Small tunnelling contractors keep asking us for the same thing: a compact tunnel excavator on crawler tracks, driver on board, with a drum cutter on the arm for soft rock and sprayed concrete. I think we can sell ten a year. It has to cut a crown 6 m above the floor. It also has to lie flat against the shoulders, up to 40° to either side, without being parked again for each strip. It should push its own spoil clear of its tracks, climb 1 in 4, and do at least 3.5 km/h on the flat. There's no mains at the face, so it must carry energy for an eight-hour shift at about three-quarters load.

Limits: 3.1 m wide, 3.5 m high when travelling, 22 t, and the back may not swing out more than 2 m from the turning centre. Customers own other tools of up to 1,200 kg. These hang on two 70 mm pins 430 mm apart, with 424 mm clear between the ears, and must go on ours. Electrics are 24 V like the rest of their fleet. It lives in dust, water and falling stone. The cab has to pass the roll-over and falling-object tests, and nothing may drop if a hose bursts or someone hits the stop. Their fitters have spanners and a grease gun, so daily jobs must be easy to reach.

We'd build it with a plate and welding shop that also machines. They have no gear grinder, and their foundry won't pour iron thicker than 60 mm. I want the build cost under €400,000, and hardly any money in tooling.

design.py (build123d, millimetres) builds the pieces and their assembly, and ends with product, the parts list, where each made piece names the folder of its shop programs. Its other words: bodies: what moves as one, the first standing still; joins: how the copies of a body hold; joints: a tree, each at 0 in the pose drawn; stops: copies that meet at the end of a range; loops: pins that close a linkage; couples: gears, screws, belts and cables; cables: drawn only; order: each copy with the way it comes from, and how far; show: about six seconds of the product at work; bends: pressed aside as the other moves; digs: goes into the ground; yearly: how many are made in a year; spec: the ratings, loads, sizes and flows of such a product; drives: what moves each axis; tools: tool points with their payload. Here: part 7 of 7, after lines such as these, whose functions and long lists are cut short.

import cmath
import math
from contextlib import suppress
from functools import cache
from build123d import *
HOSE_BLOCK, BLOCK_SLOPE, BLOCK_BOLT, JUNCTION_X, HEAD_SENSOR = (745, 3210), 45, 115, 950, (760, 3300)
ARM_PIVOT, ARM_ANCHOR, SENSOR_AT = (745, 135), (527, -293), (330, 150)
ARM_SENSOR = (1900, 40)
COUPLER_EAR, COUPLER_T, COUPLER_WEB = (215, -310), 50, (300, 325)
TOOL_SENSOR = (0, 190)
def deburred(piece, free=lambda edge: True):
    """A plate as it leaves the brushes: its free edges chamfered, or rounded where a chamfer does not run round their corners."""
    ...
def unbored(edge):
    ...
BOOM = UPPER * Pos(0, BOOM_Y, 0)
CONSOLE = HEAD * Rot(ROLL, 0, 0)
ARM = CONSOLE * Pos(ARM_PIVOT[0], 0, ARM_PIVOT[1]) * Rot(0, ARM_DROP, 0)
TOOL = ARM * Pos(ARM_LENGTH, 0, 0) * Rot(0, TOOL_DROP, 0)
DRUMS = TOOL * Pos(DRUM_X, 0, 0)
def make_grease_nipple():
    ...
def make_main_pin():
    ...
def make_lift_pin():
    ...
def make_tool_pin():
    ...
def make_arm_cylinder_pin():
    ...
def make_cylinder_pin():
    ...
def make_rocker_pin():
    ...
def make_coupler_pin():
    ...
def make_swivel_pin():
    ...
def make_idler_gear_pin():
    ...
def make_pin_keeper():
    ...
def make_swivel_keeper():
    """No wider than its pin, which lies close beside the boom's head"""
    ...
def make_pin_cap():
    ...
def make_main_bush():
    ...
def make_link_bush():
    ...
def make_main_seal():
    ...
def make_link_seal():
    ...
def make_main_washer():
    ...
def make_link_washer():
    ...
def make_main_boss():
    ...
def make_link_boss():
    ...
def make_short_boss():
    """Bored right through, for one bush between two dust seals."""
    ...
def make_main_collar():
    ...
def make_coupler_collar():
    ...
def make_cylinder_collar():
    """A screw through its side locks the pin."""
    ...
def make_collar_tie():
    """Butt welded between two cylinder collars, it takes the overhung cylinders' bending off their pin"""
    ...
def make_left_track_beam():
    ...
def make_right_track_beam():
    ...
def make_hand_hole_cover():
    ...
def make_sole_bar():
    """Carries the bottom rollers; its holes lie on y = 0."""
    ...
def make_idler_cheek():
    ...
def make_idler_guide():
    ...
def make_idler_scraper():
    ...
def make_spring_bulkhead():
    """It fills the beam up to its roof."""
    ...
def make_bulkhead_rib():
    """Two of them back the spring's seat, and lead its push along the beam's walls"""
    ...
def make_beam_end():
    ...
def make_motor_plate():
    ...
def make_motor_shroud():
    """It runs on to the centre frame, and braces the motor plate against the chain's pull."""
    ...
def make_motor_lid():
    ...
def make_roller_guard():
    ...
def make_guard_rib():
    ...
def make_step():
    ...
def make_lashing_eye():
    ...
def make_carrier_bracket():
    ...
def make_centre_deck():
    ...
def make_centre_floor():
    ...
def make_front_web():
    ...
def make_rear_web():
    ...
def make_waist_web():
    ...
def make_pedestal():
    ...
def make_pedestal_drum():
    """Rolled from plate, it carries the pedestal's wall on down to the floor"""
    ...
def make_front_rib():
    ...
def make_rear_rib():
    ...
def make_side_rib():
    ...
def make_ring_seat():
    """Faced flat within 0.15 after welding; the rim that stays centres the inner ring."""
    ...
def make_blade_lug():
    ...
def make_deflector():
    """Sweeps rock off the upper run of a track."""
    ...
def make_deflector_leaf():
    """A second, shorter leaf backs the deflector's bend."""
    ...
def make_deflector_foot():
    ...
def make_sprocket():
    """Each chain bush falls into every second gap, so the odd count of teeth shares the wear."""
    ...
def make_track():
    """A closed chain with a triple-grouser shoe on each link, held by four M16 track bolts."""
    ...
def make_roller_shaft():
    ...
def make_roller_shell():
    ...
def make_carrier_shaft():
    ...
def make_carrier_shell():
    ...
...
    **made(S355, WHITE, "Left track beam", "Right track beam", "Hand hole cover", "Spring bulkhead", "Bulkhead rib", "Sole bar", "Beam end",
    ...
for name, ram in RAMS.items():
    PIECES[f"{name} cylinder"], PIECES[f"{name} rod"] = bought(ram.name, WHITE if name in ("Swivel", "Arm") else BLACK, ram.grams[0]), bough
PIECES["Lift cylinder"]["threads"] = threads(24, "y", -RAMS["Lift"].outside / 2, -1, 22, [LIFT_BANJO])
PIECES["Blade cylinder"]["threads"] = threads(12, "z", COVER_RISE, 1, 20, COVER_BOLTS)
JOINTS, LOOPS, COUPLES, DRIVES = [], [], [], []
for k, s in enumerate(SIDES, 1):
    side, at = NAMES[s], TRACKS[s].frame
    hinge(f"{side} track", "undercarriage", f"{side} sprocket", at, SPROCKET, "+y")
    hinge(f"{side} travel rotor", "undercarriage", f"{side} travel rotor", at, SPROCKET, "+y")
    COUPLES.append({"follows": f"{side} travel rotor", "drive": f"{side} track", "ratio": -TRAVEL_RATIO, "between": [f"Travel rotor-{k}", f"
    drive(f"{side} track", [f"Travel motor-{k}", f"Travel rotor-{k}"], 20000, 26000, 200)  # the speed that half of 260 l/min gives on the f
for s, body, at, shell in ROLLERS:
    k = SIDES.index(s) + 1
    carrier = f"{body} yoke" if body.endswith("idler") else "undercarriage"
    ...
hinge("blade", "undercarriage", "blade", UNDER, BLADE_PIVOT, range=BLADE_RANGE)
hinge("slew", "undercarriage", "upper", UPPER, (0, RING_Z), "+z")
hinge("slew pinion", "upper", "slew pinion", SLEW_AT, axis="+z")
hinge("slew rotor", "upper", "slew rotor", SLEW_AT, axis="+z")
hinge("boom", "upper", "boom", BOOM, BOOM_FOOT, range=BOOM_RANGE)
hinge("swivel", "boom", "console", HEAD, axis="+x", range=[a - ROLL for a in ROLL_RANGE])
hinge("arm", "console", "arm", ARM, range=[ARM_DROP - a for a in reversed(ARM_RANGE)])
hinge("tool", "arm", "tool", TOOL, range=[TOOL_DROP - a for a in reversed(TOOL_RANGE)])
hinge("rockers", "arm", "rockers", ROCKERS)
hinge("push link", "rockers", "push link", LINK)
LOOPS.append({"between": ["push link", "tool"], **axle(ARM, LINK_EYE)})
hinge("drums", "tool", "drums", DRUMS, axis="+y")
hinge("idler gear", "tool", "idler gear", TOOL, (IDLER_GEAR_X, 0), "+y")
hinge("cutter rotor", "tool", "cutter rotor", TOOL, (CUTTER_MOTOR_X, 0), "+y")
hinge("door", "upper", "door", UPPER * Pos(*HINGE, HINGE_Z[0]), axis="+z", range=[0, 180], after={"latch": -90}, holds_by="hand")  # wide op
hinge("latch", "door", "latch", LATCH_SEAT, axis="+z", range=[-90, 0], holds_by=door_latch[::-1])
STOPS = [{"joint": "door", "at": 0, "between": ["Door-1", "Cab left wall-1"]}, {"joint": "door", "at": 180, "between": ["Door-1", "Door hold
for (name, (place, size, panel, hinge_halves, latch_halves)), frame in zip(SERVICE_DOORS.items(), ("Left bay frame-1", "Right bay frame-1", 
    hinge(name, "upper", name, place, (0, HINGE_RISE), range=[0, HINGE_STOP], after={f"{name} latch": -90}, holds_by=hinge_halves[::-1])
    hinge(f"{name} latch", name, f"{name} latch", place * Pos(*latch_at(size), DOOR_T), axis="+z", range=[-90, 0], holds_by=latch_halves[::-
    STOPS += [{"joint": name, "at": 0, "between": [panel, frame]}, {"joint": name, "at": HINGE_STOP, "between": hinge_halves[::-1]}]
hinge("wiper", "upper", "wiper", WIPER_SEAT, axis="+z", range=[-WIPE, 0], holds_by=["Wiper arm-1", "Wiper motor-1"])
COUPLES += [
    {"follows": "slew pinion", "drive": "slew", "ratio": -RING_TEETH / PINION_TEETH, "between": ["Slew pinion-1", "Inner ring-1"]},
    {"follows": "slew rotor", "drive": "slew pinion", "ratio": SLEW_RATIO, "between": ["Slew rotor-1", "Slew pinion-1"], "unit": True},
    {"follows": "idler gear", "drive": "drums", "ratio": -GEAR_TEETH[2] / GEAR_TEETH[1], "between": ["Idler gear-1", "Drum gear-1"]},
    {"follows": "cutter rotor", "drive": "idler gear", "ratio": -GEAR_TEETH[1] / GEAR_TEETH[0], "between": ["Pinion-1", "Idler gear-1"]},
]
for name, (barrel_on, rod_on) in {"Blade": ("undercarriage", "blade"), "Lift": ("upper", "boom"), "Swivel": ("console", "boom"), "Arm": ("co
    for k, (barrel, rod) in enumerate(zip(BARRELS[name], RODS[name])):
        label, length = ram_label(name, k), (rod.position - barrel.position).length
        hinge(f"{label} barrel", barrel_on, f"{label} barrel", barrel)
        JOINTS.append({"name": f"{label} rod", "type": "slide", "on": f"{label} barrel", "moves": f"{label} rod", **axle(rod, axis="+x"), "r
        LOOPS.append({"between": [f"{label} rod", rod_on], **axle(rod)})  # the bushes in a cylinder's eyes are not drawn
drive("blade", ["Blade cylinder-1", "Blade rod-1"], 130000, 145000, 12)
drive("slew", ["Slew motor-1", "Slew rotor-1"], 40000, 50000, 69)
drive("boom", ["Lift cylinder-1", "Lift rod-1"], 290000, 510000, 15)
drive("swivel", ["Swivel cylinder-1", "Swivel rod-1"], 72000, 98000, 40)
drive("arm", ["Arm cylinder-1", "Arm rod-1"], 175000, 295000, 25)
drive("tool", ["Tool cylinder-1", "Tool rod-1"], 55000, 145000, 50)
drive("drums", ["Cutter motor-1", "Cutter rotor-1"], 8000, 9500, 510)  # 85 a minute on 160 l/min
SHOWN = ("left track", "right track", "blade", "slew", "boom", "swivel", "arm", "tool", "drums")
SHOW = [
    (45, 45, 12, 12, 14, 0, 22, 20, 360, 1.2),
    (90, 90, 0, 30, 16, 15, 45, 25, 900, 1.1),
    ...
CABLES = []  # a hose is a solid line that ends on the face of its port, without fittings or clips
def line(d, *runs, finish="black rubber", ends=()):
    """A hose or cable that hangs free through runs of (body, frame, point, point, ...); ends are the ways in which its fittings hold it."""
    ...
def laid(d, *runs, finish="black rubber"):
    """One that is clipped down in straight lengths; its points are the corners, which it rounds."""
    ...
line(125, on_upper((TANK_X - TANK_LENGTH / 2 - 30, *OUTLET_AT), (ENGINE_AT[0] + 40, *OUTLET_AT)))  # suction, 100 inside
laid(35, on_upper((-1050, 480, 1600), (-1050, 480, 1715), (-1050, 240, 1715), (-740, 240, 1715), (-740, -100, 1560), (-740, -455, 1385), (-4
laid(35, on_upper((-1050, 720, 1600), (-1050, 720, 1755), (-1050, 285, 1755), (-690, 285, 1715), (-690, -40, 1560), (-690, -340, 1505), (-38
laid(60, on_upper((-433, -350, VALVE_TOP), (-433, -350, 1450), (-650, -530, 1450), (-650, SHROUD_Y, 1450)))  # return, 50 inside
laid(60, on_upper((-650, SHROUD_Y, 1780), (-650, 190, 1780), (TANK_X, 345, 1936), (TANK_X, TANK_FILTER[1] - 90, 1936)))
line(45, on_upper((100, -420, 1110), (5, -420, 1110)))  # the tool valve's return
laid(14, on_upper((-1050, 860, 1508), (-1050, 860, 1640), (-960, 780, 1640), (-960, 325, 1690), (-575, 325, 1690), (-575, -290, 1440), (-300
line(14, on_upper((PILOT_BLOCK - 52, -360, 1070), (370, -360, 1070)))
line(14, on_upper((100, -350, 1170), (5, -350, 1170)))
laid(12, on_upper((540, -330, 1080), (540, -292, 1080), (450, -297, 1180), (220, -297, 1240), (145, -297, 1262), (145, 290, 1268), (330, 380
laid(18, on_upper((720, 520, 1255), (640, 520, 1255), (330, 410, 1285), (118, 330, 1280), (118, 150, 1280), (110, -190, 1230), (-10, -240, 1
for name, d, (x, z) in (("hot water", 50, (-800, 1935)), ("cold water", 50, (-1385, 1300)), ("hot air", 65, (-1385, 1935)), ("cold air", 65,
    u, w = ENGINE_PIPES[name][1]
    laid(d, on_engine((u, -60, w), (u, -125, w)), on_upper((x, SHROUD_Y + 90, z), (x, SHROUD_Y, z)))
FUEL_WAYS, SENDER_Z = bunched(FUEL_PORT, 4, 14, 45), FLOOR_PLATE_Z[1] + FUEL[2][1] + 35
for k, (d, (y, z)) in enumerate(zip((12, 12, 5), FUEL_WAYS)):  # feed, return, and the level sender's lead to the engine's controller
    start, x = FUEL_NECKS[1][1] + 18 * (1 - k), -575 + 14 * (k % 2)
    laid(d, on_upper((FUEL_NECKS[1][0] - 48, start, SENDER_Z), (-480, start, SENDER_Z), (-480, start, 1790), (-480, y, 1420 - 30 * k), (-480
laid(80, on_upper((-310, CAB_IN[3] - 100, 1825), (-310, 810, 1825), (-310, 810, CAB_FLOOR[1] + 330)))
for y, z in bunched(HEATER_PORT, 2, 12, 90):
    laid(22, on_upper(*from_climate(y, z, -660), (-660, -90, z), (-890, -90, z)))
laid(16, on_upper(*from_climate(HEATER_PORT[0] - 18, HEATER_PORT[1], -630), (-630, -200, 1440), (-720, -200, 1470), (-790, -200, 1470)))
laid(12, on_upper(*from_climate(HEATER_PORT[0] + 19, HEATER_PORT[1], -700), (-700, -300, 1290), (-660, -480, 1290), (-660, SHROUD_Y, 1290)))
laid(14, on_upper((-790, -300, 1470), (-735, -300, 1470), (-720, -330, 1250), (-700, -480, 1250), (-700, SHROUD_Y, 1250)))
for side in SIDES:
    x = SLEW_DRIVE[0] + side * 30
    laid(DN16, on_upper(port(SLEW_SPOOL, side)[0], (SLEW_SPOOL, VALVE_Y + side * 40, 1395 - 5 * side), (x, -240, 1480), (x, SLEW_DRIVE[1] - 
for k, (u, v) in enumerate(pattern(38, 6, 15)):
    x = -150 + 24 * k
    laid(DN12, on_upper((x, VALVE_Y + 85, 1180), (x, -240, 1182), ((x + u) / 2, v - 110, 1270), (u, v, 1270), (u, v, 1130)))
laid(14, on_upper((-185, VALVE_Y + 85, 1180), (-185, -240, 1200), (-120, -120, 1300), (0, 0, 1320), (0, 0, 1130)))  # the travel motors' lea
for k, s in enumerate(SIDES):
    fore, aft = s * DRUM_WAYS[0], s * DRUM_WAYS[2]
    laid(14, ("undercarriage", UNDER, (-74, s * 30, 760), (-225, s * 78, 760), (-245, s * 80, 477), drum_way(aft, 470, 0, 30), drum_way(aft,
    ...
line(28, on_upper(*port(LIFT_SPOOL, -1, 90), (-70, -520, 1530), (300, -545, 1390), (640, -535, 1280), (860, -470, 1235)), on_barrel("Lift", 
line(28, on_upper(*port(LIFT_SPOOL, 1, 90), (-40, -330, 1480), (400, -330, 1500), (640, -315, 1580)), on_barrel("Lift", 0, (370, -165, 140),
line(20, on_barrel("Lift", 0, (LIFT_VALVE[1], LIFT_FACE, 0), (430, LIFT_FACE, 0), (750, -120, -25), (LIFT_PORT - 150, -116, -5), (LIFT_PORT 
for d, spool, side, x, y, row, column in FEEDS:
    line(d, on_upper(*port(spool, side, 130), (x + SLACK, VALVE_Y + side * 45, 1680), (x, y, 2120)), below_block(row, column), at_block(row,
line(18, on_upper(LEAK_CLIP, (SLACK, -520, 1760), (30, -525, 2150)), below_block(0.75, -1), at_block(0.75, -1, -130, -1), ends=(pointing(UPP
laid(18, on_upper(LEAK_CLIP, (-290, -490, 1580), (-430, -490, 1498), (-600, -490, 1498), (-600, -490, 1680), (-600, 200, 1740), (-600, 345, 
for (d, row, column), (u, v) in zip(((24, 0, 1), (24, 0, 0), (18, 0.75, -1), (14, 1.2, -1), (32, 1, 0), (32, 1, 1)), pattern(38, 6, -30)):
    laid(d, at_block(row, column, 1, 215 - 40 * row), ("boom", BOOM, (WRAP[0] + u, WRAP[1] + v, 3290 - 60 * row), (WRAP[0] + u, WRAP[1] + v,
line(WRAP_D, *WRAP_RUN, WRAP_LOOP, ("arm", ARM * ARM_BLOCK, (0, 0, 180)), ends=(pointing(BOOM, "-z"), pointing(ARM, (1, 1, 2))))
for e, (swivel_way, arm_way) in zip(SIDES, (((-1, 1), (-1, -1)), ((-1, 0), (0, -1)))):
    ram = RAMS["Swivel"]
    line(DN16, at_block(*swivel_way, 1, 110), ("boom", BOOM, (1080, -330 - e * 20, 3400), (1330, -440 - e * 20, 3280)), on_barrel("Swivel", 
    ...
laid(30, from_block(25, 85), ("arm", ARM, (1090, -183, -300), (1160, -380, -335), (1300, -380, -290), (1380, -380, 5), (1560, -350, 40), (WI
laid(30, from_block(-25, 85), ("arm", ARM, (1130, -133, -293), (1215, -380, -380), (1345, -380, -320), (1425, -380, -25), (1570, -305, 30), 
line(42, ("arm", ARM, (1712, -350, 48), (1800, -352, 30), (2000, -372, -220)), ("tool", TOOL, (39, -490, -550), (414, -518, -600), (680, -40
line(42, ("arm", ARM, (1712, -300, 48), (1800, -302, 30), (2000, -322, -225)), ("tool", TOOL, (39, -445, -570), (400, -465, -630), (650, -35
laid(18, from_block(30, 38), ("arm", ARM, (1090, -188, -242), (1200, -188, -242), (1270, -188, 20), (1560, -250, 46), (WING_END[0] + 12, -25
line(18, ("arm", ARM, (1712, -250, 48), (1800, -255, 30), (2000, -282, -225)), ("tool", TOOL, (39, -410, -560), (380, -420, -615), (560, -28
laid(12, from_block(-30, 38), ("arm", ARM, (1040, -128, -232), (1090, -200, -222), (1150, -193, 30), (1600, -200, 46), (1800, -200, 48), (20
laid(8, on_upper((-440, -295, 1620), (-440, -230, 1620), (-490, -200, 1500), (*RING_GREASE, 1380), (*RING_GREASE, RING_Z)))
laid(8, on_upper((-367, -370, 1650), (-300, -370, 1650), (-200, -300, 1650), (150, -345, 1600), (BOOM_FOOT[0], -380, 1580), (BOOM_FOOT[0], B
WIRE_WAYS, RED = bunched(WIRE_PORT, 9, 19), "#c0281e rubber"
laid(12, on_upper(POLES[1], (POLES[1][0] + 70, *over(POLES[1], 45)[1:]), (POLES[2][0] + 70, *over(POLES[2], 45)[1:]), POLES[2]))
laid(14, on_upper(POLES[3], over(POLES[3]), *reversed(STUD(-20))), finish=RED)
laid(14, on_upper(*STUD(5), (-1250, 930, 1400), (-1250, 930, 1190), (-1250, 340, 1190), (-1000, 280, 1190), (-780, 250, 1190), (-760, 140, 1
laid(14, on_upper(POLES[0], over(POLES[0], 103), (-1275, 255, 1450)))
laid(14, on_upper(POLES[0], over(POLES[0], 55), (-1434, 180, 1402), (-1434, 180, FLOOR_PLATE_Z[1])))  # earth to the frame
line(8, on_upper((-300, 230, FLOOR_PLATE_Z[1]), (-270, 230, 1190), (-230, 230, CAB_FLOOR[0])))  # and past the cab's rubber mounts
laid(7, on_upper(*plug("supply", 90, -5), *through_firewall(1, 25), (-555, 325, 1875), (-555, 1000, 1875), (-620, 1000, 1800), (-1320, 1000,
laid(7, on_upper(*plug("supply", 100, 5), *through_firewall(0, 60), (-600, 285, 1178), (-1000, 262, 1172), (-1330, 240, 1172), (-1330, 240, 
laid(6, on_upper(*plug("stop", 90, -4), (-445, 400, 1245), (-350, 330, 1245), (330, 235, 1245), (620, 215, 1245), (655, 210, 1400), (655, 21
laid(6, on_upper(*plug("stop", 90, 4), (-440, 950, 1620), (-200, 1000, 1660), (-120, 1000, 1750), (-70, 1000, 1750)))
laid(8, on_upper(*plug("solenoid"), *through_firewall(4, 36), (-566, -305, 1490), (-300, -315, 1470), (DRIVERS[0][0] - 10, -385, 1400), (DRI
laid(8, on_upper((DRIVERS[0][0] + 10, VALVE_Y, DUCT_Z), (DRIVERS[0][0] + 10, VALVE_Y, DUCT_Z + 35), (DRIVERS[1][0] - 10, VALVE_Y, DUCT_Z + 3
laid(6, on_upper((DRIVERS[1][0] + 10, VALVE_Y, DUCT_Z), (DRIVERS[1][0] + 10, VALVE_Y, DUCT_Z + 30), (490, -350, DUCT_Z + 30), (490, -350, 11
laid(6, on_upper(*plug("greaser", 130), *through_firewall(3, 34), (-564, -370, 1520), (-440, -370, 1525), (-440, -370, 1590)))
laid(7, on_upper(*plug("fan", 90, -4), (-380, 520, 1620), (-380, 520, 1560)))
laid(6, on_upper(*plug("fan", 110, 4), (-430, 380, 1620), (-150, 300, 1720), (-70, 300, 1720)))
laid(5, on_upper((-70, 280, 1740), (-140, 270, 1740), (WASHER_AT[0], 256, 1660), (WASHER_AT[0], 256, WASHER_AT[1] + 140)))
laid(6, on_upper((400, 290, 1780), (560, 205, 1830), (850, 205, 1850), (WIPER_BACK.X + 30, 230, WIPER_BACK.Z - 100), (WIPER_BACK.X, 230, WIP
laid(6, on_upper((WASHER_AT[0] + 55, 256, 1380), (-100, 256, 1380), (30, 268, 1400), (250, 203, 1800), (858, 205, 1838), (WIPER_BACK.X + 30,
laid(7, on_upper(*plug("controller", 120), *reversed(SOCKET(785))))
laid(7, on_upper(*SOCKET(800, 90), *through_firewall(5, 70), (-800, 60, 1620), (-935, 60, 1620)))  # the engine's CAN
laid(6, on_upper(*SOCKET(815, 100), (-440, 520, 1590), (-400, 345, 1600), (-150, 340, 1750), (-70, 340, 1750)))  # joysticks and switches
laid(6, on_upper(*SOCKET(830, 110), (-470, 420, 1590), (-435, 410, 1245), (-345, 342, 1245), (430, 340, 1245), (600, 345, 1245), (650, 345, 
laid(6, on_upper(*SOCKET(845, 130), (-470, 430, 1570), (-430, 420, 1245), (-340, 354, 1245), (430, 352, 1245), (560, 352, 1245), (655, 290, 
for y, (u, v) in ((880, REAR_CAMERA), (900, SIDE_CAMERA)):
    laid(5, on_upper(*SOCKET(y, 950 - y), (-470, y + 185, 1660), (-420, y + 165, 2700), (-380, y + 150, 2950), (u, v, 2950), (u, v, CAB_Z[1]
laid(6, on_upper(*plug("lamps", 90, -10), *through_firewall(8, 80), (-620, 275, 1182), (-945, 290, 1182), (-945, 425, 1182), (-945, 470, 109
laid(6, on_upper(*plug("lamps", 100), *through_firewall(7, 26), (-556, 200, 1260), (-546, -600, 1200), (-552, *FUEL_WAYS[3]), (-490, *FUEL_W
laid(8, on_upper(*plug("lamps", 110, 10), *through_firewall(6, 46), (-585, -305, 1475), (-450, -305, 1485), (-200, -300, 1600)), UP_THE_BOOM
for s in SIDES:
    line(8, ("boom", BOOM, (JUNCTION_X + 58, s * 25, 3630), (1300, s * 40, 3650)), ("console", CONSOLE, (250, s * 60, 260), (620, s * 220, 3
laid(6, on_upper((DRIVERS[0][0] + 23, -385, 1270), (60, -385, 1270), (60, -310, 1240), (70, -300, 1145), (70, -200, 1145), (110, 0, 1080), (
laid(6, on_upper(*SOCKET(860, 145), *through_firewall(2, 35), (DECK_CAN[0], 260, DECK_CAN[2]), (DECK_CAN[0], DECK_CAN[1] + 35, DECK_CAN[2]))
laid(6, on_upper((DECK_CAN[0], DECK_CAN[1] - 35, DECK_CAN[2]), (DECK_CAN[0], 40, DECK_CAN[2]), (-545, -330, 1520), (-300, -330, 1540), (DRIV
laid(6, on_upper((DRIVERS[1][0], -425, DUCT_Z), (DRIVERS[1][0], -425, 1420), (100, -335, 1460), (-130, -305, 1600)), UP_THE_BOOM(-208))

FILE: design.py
laid(6, ("boom", BOOM, (JUNCTION_X - 30, 50, 3630), (JUNCTION_X - 30, 215, 3600), (HEAD_SENSOR[0], 215, 3420), (HEAD_SENSOR[0], 215, HEAD_SENSOR[1] + 35)))
line(8, ("boom", BOOM, (JUNCTION_X + 40, -50, 3630), (1100, -130, 3640), (1500, -280, 3590)), ("console", CONSOLE, (120, -330, 190), (SENSOR_AT[0] - 85, -250, SENSOR_AT[1]), (SENSOR_AT[0] - 35, -195, SENSOR_AT[1])))
line(6, ("console", CONSOLE, (SENSOR_AT[0], -190, SENSOR_AT[1] + 35), (SENSOR_AT[0] + 30, -190, 260), (470, 60, 275), (640, 250, 290)), ("arm", ARM, (40, 280, 150), (260, 225, 146), (480, 222, 142)))
laid(6, ("arm", ARM, (480, 222, 142), (500, 222, -10), (600, 212, -10), (1100, 185, 30), (1500, 160, 60), (1640, 200, 42), (1800, 200, 49), (ARM_SENSOR[0] - 35, 185, ARM_SENSOR[1])))
line(6, ("arm", ARM, (ARM_SENSOR[0], 185, ARM_SENSOR[1] + 35), (ARM_SENSOR[0] + 50, 180, 140), (2080, 130, 190)), ("tool", TOOL, (100, 60, 240), (200, 90, 200), (COUPLER_WEB[0] - 30, 35, TOOL_SENSOR[1])))

def placed(name, piece):
    return [place * piece for place in PLACES[name]]


if __name__ == "__main__":
    assembly = Compound(children=[
        *placed("Centre floor", deburred(make_centre_floor())),  # Centre floor
        *placed("Front web", deburred(make_front_web())),  # Front web
        *placed("Rear web", deburred(make_rear_web())),  # Rear web
        *placed("Waist web", deburred(make_waist_web())),  # Waist web
        *placed("Pedestal drum", make_pedestal_drum()),  # Pedestal drum
        *placed("Front rib", make_front_rib()),  # Front rib
        *placed("Rear rib", make_rear_rib()),  # Rear rib
        *placed("Side rib", make_side_rib()),  # Side rib
        *placed("Centre deck", deburred(make_centre_deck())),  # Centre deck
        *placed("Pedestal", make_pedestal()),  # Pedestal
        *placed("Ring seat", make_ring_seat()),  # Ring seat
        *placed("Blade lug", deburred(make_blade_lug())),  # Blade lug
        *placed("Left track beam", deburred(make_left_track_beam())),  # Left track beam
        *placed("Spring bulkhead", make_spring_bulkhead()),  # Spring bulkhead
        *placed("Bulkhead rib", make_bulkhead_rib()),  # Bulkhead rib
        *placed("Sole bar", make_sole_bar()),  # Sole bar
        *placed("Beam end", deburred(make_beam_end())),  # Beam end
        *placed("Motor plate", deburred(make_motor_plate())),  # Motor plate
        *placed("Motor shroud", deburred(make_motor_shroud())),  # Motor shroud
        *placed("Idler cheek", deburred(make_idler_cheek())),  # Idler cheek
        *placed("Idler guide", make_idler_guide()),  # Idler guide
        *placed("Idler scraper", deburred(make_idler_scraper())),  # Idler scraper
        *placed("Roller guard", deburred(make_roller_guard())),  # Roller guard
        *placed("Guard rib", make_guard_rib()),  # Guard rib
        *placed("Step", deburred(make_step())),  # Step
        *placed("Lashing eye", make_lashing_eye()),  # Lashing eye
        *placed("Carrier bracket", make_carrier_bracket()),  # Carrier bracket
        *placed("Right track beam", deburred(make_right_track_beam())),  # Right track beam
        *placed("Recoil unit", make_recoil_unit()),  # Recoil unit
        *placed("Idler yoke", make_idler_yoke()),  # Idler yoke
        *placed("Idler wheel", make_idler_wheel()),  # Idler wheel
        *placed("Roller shaft", make_roller_shaft()),  # Roller shaft
        *placed("Roller shell", make_roller_shell()),  # Roller shell
        *placed("Carrier shaft", make_carrier_shaft()),  # Carrier shaft
        *placed("Carrier shell", make_carrier_shell()),  # Carrier shell
        *placed("Travel motor", make_travel_motor()),  # Travel motor
        *placed("Travel rotor", make_travel_rotor()),  # Travel rotor
        *placed("Travel hub", make_travel_hub()),  # Travel hub
        *placed("Motor lid", deburred(make_motor_lid())),  # Motor lid
        *placed("Sprocket", deburred(make_sprocket())),  # Sprocket
        *placed("Track", make_track()),  # Track
        *placed("Hand hole cover", make_hand_hole_cover()),  # Hand hole cover
        *placed("Deflector foot", deburred(make_deflector_foot())),  # Deflector foot
        *placed("Deflector", deburred(make_deflector())),  # Deflector
        *placed("Deflector leaf", deburred(make_deflector_leaf())),  # Deflector leaf
        *placed("Mouldboard", deburred(make_mouldboard())),  # Mouldboard
        *placed("Blade box", deburred(make_blade_box())),  # Blade box
        *placed("Blade end", deburred(make_blade_end())),  # Blade end
        *placed("Blade arm flange", deburred(make_blade_arm_flange())),  # Blade arm flange
        *placed("Blade arm side", deburred(make_blade_arm_side())),  # Blade arm side
        *placed("Short boss", make_short_boss()),  # Short boss
        *placed("Blade rod lug", deburred(make_blade_rod_lug())),  # Blade rod lug
        *placed("Link bush", make_link_bush()),  # Link bush
        *placed("Link seal", make_link_seal()),  # Link seal
        *placed("Link washer", make_link_washer()),  # Link washer
        *placed("Cutting edge", make_cutting_edge()),  # Cutting edge
        *placed("Cylinder pin", make_cylinder_pin()),  # Cylinder pin
        *placed("Grease nipple", make_grease_nipple()),  # Grease nipple
        *placed("Pin keeper", make_pin_keeper()),  # Pin keeper
        *placed("Blade cylinder", ram_barrel("Blade")),  # Blade cylinder
        *placed("Blade rod", ram_rod("Blade")),  # Blade rod
        *placed("Inner ring", make_inner_ring()),  # Inner ring
        *placed("Outer ring", make_outer_ring()),  # Outer ring
        *placed("Base plate", deburred(make_base_plate())),  # Base plate
        *placed("Main web", deburred(make_main_web())),  # Main web
        *placed("Ring pad", make_ring_pad()),  # Ring pad
        *placed("Drive seat", make_drive_seat()),  # Drive seat
        *placed("Front plate", deburred(make_front_plate())),  # Front plate
        *placed("Lift rib", deburred(make_lift_rib())),  # Lift rib
        *placed("Lift bulkhead", make_lift_bulkhead()),  # Lift bulkhead
        *placed("Lift lug", make_lift_lug()),  # Lift lug
        *placed("Deck bearer", deburred(make_deck_bearer())),  # Deck bearer
        *placed("Front panel", deburred(make_front_panel())),  # Front panel
        *placed("Left cross member", deburred(make_left_cross_member())),  # Left cross member
        *placed("Right cross member", deburred(make_right_cross_member())),  # Right cross member
        *placed("Left skirt", deburred(make_left_skirt())),  # Left skirt
        *placed("Tail skirt", deburred(make_tail_skirt())),  # Tail skirt
        *placed("Right skirt", deburred(make_right_skirt())),  # Right skirt
        *placed("Apron", deburred(make_apron())),  # Apron
        *placed("Tail deck", deburred(make_tail_deck())),  # Tail deck
        *placed("Right deck", deburred(make_right_deck())),  # Right deck
        *placed("Left deck", deburred(make_left_deck())),  # Left deck
        *placed("Firewall", deburred(make_firewall())),  # Firewall
        *placed("Outer tab", make_outer_tab()),  # Outer tab
        *placed("Inner tab", make_inner_tab()),  # Inner tab
        *placed("Left bay frame", deburred(make_left_bay_frame())),  # Left bay frame
        *placed("Right bay frame", deburred(make_right_bay_frame())),  # Right bay frame
        *placed("Cooler bulkhead", deburred(make_cooler_bulkhead())),  # Cooler bulkhead
        *placed("Frame collar", make_main_collar()),  # Frame collar
        *placed("Hatch plug", make_hatch_plug()),  # Hatch plug
        *placed("Firewall grommet", make_firewall_grommet()),  # Firewall grommet
        *placed("Edge trim", make_edge_trim()),  # Edge trim
        *placed("Tilt sensor", make_tilt_sensor()),  # Tilt sensor
        *placed("Deck grommet", make_deck_grommet()),  # Deck grommet
        *placed("Master switch", make_master_switch()),  # Master switch
        *placed("Skirt lamp", make_skirt_lamp()),  # Skirt lamp
        *placed("Belly cover", deburred(make_belly_cover())),  # Belly cover
        *placed("Cylinder cover", deburred(make_cylinder_cover())),  # Cylinder cover
        *placed("Union body", make_union_body()),  # Union body
        *placed("Union spindle", make_union_spindle()),  # Union spindle
        *placed("Slew motor", make_slew_motor()),  # Slew motor
        *placed("Slew rotor", make_slew_rotor()),  # Slew rotor
        *placed("Slew pinion", make_slew_pinion()),  # Slew pinion
        *placed("Main valve", make_main_valve()),  # Main valve
        *placed("Tool valve", make_tool_valve()),  # Tool valve
        *placed("Pilot block", make_pilot_block()),  # Pilot block
        *placed("Counterweight", make_counterweight()),  # Counterweight
        *placed("Cooler pack", make_cooler_pack()),  # Cooler pack
        *placed("Rubber mount", make_rubber_mount()),  # Rubber mount
        *placed("Mount cup", make_mount_cup()),  # Mount cup
        *placed("Mount rubber", make_mount_rubber()),  # Mount rubber
        *placed("Mount core", make_mount_core()),  # Mount core
        *placed("Battery clamp", make_battery_clamp()),  # Battery clamp
        *placed("Engine", make_engine()),  # Engine
        *placed("Air cleaner", make_air_cleaner()),  # Air cleaner
        *placed("Pump group", make_pump_group()),  # Pump group
        *placed("Battery", make_battery()),  # Battery
        *placed("Grease pump", make_grease_pump()),  # Grease pump
        *placed("Extinguisher", make_extinguisher()),  # Extinguisher
        *placed("Cab floor", deburred(make_cab_floor())),  # Cab floor
        *placed("Rear cab bar", deburred(make_rear_cab_bar())),  # Rear cab bar
        *placed("Front cab bar", deburred(make_front_cab_bar())),  # Front cab bar
        *placed("Cab post", make_cab_post()),  # Cab post
        *placed("Cab rail", make_cab_rail()),  # Cab rail
        *placed("Cab right wall", deburred(make_cab_right_wall())),  # Cab right wall
        *placed("Cab left wall", deburred(make_cab_left_wall())),  # Cab left wall
        *placed("Cab back", deburred(make_cab_back())),  # Cab back
        *placed("Cab front", deburred(make_cab_front())),  # Cab front
        *placed("Cab roof", deburred(make_cab_roof())),  # Cab roof
        *placed("Cab corner", deburred(make_cab_corner())),  # Cab corner
        *placed("Guard spacer", make_guard_spacer()),  # Guard spacer
        *placed("Roof post", make_roof_post()),  # Roof post
        *placed("Hinge pin", make_hinge_pin()),  # Hinge pin
        *placed("Controller", make_controller()),  # Controller
        *placed("Board spacer", make_board_spacer()),  # Board spacer
        *placed("Relay board", make_relay_board()),  # Relay board

        *placed("Board cover", deburred(make_board_cover())),  # Board cover
        *placed("Cab grommet", make_cab_grommet()),  # Cab grommet
        *placed("Climate unit", make_climate_unit()),  # Climate unit
        *placed("Air filter", make_air_filter()),  # Air filter
        *placed("Washer tank", make_washer_tank()),  # Washer tank
        *placed("Seat", make_seat()),  # Seat
        *placed("Joystick", make_joystick()),  # Joystick
        *placed("Pedals", make_pedals()),  # Pedals
        *placed("Dash post", deburred(make_dash_post())),  # Dash post
        *placed("Display", make_display()),  # Display
        *placed("Stop button", make_stop_button()),  # Stop button
        *placed("Key switch", make_key_switch()),  # Key switch
        *placed("Door holder", make_door_holder()),  # Door holder
        *placed("Door seal", make_door_seal()),  # Door seal
        *placed("Low screen", pane(PANES["Low screen"])),  # Low screen
        *placed("High screen", pane(PANES["High screen"])),  # High screen
        *placed("Roof glass", make_roof_glass()),  # Roof glass
        *placed("Wiper motor", make_wiper_motor()),  # Wiper motor
        *placed("Wiper arm", make_wiper_arm()),  # Wiper arm
        *placed("Back glass", pane(PANES["Back glass"])),  # Back glass
        *placed("Side glass", pane(PANES["Side glass"])),  # Side glass
        *placed("Quarter glass", pane(PANES["Quarter glass"])),  # Quarter glass
        *placed("Camera", make_camera()),  # Camera
        *placed("Front guard", deburred(make_front_guard())),  # Front guard
        *placed("Guard bar", make_guard_bar()),  # Guard bar
        *placed("Short guard bar", make_short_guard_bar()),  # Short guard bar
        *placed("Guard rail", deburred(make_guard_rail())),  # Guard rail
        *placed("Roof guard", deburred(make_roof_guard())),  # Roof guard
        *placed("Door", deburred(make_door())),  # Door
        *placed("Hinge eye", make_hinge_eye()),  # Hinge eye
        *placed("Hinge washer", make_hinge_washer()),  # Hinge washer
        *placed("Grab handle", make_grab_handle()),  # Grab handle
        *placed("Latch body", make_latch_body()),  # Latch body
        *placed("Latch handle", make_latch_handle()),  # Latch handle
        *placed("Latch cam", make_latch_cam()),  # Latch cam
        *placed("High door glass", pane(PANES["High door glass"])),  # High door glass
        *placed("Low door glass", pane(PANES["Low door glass"])),  # Low door glass
        *placed("Boom side", deburred(make_boom_side())),  # Boom side
        *placed("Boom baffle", make_boom_baffle()),  # Boom baffle
        *placed("Main boss", make_main_boss()),  # Main boss
        *placed("Boom belly", deburred(make_boom_belly())),  # Boom belly
        *placed("Boom back", deburred(make_boom_back())),  # Boom back
        *placed("Rear bulkhead", deburred(make_rear_bulkhead())),  # Rear bulkhead
        *placed("Nose plate", deburred(make_nose_plate())),  # Nose plate
        *placed("Trunnion boss", make_trunnion_boss()),  # Trunnion boss
        *placed("Head cap", deburred(make_head_cap())),  # Head cap
        *placed("Head end", deburred(make_head_end())),  # Head end
        *placed("Swivel yoke", deburred(make_swivel_yoke())),  # Swivel yoke
        *placed("Lift eye lug", deburred(make_lift_eye_lug())),  # Lift eye lug
        *placed("Hose guard", deburred(make_hose_guard())),  # Hose guard
        *placed("Wrap holder", make_wrap_holder()),  # Wrap holder
        *placed("Main bush", make_main_bush()),  # Main bush
        *placed("Main seal", make_main_seal()),  # Main seal
        *placed("Main washer", make_main_washer()),  # Main washer
        *placed("Trunnion bush", make_trunnion_bush()),  # Trunnion bush
        *placed("Trunnion seal", make_trunnion_seal()),  # Trunnion seal
        *placed("Hose block", make_hose_block()),  # Hose block
        *placed("Junction box", make_junction_box()),  # Junction box
        *placed("Console back", deburred(make_console_back())),  # Console back
        *placed("Trunnion", make_trunnion()),  # Trunnion
        *placed("Console foot", deburred(make_console_foot())),  # Console foot
        *placed("Anchor plate", deburred(make_anchor_plate())),  # Anchor plate
        *placed("Console rib", make_console_rib()),  # Console rib
        *placed("Console cheek", deburred(make_console_cheek())),  # Console cheek
        *placed("Console top", deburred(make_console_top())),  # Console top
        *placed("Collar tie", make_collar_tie()),  # Collar tie
        *placed("Cylinder collar", make_cylinder_collar()),  # Cylinder collar
        *placed("Trunnion retainer", make_trunnion_retainer()),  # Trunnion retainer
        *placed("Swivel cylinder", ram_barrel("Swivel")),  # Swivel cylinder
        *placed("Swivel rod", ram_rod("Swivel")),  # Swivel rod
        *placed("Swivel pin", make_swivel_pin()),  # Swivel pin
        *placed("Swivel keeper", make_swivel_keeper()),  # Swivel keeper
        *placed("Lift cylinder", ram_barrel("Lift")),  # Lift cylinder
        *placed("Lift rod", ram_rod("Lift")),  # Lift rod
        *placed("Lift valve", make_lift_valve()),  # Lift valve
        *placed("Lift pin", make_lift_pin()),  # Lift pin
        *placed("Main pin", make_main_pin()),  # Main pin
        *placed("Arm belly", deburred(make_arm_belly())),  # Arm belly
        *placed("Arm left side", deburred(make_arm_left_side())),  # Arm left side
        *placed("Arm right side", deburred(make_arm_right_side())),  # Arm right side
        *placed("Rear arm baffle", make_rear_arm_baffle()),  # Rear arm baffle
        *placed("Front arm baffle", make_front_arm_baffle()),  # Front arm baffle
        *placed("Arm throat", make_arm_throat()),  # Arm throat
        *placed("Arm top", deburred(make_arm_top())),  # Arm top
        *placed("Main collar", make_main_collar()),  # Main collar
        *placed("Link boss", make_link_boss()),  # Link boss
        *placed("Tool lug", deburred(make_tool_lug())),  # Tool lug
        *placed("Nose guard", deburred(make_nose_guard())),  # Nose guard
        *placed("Left wing", deburred(make_left_wing())),  # Left wing
        *placed("Wing end", make_wing_end()),  # Wing end
        *placed("Lamp hood", make_lamp_hood()),  # Lamp hood
        *placed("Right wing", deburred(make_right_wing())),  # Right wing
        *placed("Arm hose block", make_arm_hose_block()),  # Arm hose block
        *placed("Work lamp", make_work_lamp()),  # Work lamp
        *placed("Link web", make_link_web()),  # Link web
        *placed("Link plate", deburred(make_link_plate())),  # Link plate
        *placed("Coupler web", deburred(make_coupler_web())),  # Coupler web
        *placed("Coupler plate", deburred(make_coupler_plate())),  # Coupler plate
        *placed("Coupler collar", make_coupler_collar()),  # Coupler collar
        *placed("Coupler pad", make_coupler_pad()),  # Coupler pad
        *placed("Tool cylinder", ram_barrel("Tool")),  # Tool cylinder
        *placed("Tool rod", ram_rod("Tool")),  # Tool rod
        *placed("Tool pin", make_tool_pin()),  # Tool pin
        *placed("Rocker", deburred(make_rocker())),  # Rocker
        *placed("Rocker pin", make_rocker_pin()),  # Rocker pin
        *placed("Coupler pin", make_coupler_pin()),  # Coupler pin
        *placed("Arm cylinder", ram_barrel("Arm")),  # Arm cylinder
        *placed("Arm rod", ram_rod("Arm")),  # Arm rod
        *placed("Arm cylinder pin", make_arm_cylinder_pin()),  # Arm cylinder pin
        *placed("Pin cap", make_pin_cap()),  # Pin cap
        *placed("Adapter plate", deburred(make_adapter_plate())),  # Adapter plate
        *placed("Adapter ear", deburred(make_adapter_ear())),  # Adapter ear
        *placed("Adapter pin", make_adapter_pin()),  # Adapter pin
        *placed("Adapter ring", make_adapter_ring()),  # Adapter ring
        *placed("Case top", deburred(make_case_top())),  # Case top
        *placed("Case left side", deburred(make_case_left_side(), unbored)),  # Case left side
        *placed("Case right side", deburred(make_case_right_side(), unbored)),  # Case right side
        *placed("Case band", deburred(make_case_band())),  # Case band
        *placed("Case back", deburred(make_case_back())),  # Case back
        *placed("Case nose", deburred(make_case_nose())),  # Case nose
        *placed("Wear bead", make_wear_bead()),  # Wear bead
        *placed("Cover gusset", deburred(make_cover_gusset())),  # Cover gusset
        *placed("Gusset", deburred(make_gusset())),  # Gusset
        *placed("Lifting lug", make_lifting_lug()),  # Lifting lug
        *placed("Lug guard", make_lug_guard()),  # Lug guard
        *placed("Neck", make_neck()),  # Neck
        *placed("Neck rib", make_neck_rib()),  # Neck rib
        *placed("Neck flange", deburred(make_neck_flange())),  # Neck flange
        *placed("Drum gear", make_drum_gear()),  # Drum gear
        *placed("Idler gear", make_idler_gear()),  # Idler gear
        *placed("Outer race", make_outer_race()),  # Outer race
        *placed("Inner race", make_inner_race()),  # Inner race
        *placed("Idler shim", make_idler_shim()),  # Idler shim
        *placed("Idler gear pin", make_idler_gear_pin()),  # Idler gear pin
        *placed("Cutter motor", make_cutter_motor()),  # Cutter motor
        *placed("Cutter rotor", make_cutter_rotor()),  # Cutter rotor
        *placed("Pinion", make_pinion()),  # Pinion
        *placed("Pinion plate", make_pinion_plate()),  # Pinion plate
        *placed("Drum shaft", make_drum_shaft()),  # Drum shaft
        *placed("Gear key", make_gear_key()),  # Gear key
        *placed("Bearing housing", make_bearing_housing()),  # Bearing housing
        *placed("Seal sleeve", make_seal_sleeve()),  # Seal sleeve
        *placed("Drum seal", make_drum_seal()),  # Drum seal
        *placed("Lid gasket", make_lid_gasket()),  # Lid gasket
        *placed("Case lid", deburred(make_case_lid())),  # Case lid
        *placed("Filler plug", make_filler_plug()),  # Filler plug
        *placed("Oil plug", make_oil_plug()),  # Oil plug
        *placed("Drum", make_drum()),  # Drum
        *placed("Pick holder", make_pick_holder()),  # Pick holder
        *placed("Pick", make_pick()),  # Pick
        *placed("Drum O-ring", make_drum_o_ring()),  # Drum O-ring
        *placed("Drum plate", make_drum_plate()),  # Drum plate
        *placed("Motor cover", deburred(make_motor_cover())),  # Motor cover
        *placed("Motor cover end", deburred(make_motor_cover_end())),  # Motor cover end
        *placed("Coupler lock", make_coupler_lock()),  # Coupler lock
        *placed("Tank floor", deburred(make_tank_floor())),  # Tank floor
        *placed("Tank baffle", make_tank_baffle()),  # Tank baffle
        *placed("Tank end", deburred(make_tank_end())),  # Tank end
        *placed("Tank outlet end", deburred(make_tank_outlet_end())),  # Tank outlet end
        *placed("Tank shell", deburred(make_tank_shell())),  # Tank shell
        *placed("Tank spigot", make_tank_spigot()),  # Tank spigot
        *placed("Filter seat", make_filter_seat()),  # Filter seat
        *placed("Tank boss", make_tank_boss()),  # Tank boss
        *placed("Sight glass", make_sight_glass()),  # Sight glass
        *placed("Return filter", make_return_filter()),  # Return filter
        *placed("Cleaning cover", make_cleaning_cover()),  # Cleaning cover
        *placed("Fuel floor", deburred(make_fuel_floor())),  # Fuel floor
        *placed("Fuel baffle", make_fuel_baffle()),  # Fuel baffle
        *placed("Fuel shell", deburred(make_fuel_shell())),  # Fuel shell
        *placed("Fuel end", deburred(make_fuel_end())),  # Fuel end
        *placed("Tank neck", make_tank_neck()),  # Tank neck
        *placed("Filler cap", make_filler_cap()),  # Filler cap

        *placed("Fuel sender", make_fuel_sender()),  # Fuel sender
        *placed("Right housing", deburred(make_right_housing(), housing_rim)),  # Right housing
        *placed("Housing top", deburred(make_housing_top(), housing_rim)),  # Housing top
        *placed("Housing nose", make_housing_nose()),  # Housing nose
        *placed("Grille frame", deburred(make_grille_frame())),  # Grille frame
        *placed("Grille", deburred(make_grille())),  # Grille
        *placed("Bay door", deburred(make_bay_door())),  # Bay door
        *placed("Friction leaf", make_friction_leaf()),  # Friction leaf
        *placed("Friction wing", make_friction_wing()),  # Friction wing
        *placed("Engine hood", deburred(make_engine_hood())),  # Engine hood
        *placed("Hood end", deburred(make_hood_end())),  # Hood end
        *placed("Tail cover", deburred(make_tail_cover())),  # Tail cover
        *placed("Lid frame", deburred(make_lid_frame())),  # Lid frame
        *placed("Hood lid", deburred(make_hood_lid())),  # Hood lid
        *placed("Pre-cleaner", make_pre_cleaner()),  # Pre-cleaner
        *placed("Bolt M6x8 with thread lock", bolt(6, 8)),  # Bolt M6x8 with thread lock
        *placed("Bolt M6x12 with thread lock", bolt(6, 12)),  # Bolt M6x12 with thread lock
        *placed("Bolt M6x16 with thread lock", bolt(6, 16)),  # Bolt M6x16 with thread lock
        *placed("Bolt M6x20 with locking patch", bolt(6, 20)),  # Bolt M6x20 with locking patch
        *placed("Bolt M8x12 with thread lock", bolt(8, 12)),  # Bolt M8x12 with thread lock
        *placed("Bolt M8x20 with thread lock", bolt(8, 20)),  # Bolt M8x20 with thread lock
        *placed("Bolt M8x30 with thread lock", bolt(8, 30)),  # Bolt M8x30 with thread lock
        *placed("Bolt M10x12 with thread lock", bolt(10, 12)),  # Bolt M10x12 with thread lock
        *placed("Bolt M10x16 with thread lock", bolt(10, 16)),  # Bolt M10x16 with thread lock
        *placed("Bolt M10x20 with thread lock", bolt(10, 20)),  # Bolt M10x20 with thread lock
        *placed("Bolt M10x25 with thread lock", bolt(10, 25)),  # Bolt M10x25 with thread lock
        *placed("Bolt M10x30 with thread lock", bolt(10, 30)),  # Bolt M10x30 with thread lock
        *placed("Bolt M10x35 with thread lock", bolt(10, 35)),  # Bolt M10x35 with thread lock
        *placed("Bolt M12x25 with thread lock", bolt(12, 25)),  # Bolt M12x25 with thread lock
        *placed("Bolt M12x30 with thread lock", bolt(12, 30)),  # Bolt M12x30 with thread lock
        *placed("Bolt M12x35 with thread lock", bolt(12, 35)),  # Bolt M12x35 with thread lock
        *placed("Bolt M12x40 with thread lock", bolt(12, 40)),  # Bolt M12x40 with thread lock
        *placed("Bolt M12x45 with thread lock", bolt(12, 45)),  # Bolt M12x45 with thread lock
        *placed("Bolt M16x30 with thread lock", bolt(16, 30)),  # Bolt M16x30 with thread lock
        *placed("Bolt M16x35 with thread lock", bolt(16, 35)),  # Bolt M16x35 with thread lock
        *placed("Bolt M16x40 with thread lock", bolt(16, 40)),  # Bolt M16x40 with thread lock
        *placed("Bolt M16x45 with thread lock", bolt(16, 45)),  # Bolt M16x45 with thread lock
        *placed("Bolt M16x50 with thread lock", bolt(16, 50)),  # Bolt M16x50 with thread lock
        *placed("Bolt M16x60 with thread lock", bolt(16, 60)),  # Bolt M16x60 with thread lock
        *placed("Bolt M16x70 with thread lock", bolt(16, 70)),  # Bolt M16x70 with thread lock
        *placed("Bolt M20x40 with thread lock", bolt(20, 40)),  # Bolt M20x40 with thread lock
        *placed("Bolt M20x55 with thread lock", bolt(20, 55)),  # Bolt M20x55 with thread lock
        *placed("Bolt M20x65 with thread lock", bolt(20, 65)),  # Bolt M20x65 with thread lock
        *placed("Bolt M20x70 with thread lock", bolt(20, 70)),  # Bolt M20x70 with thread lock
        *placed("Bolt M20x120 with thread lock", bolt(20, 120)),  # Bolt M20x120 with thread lock
        *placed("Screw M4x8 with thread lock", socket_screw(4, 8)),  # Screw M4x8 with thread lock
        *placed("Screw M20x60 with thread lock", socket_screw(20, 60)),  # Screw M20x60 with thread lock
    ])

product = {
    "name": "Compact tunnel excavator with drum cutter",
    "yearly": 10,
    "pieces": PIECES,
    "bodies": BODIES,
    "joins": JOINS,
    "joints": JOINTS,
    "loops": LOOPS,
    "couples": COUPLES,
    "stops": STOPS,
    "bends": [["Door seal-1", "Door-1"]],
    "drives": DRIVES,
    "tools": [{"on": "Coupler web-1", "at": numbers(DRUMS.position), "payload_kg": 1200}],
    "cables": CABLES,
    "digs": [name for name in BODIES["drums"] if name.startswith("Pick")] + ["Cutting edge-1", "Mouldboard-1", "Blade end-1", "Blade end-2"],
    "order": machine.steps,
    "show": [{"move": dict(zip(SHOWN, pose)), "seconds": seconds} for *pose, seconds in SHOW],
    "spec": {"grams": 19500000, "volts": 24},
}
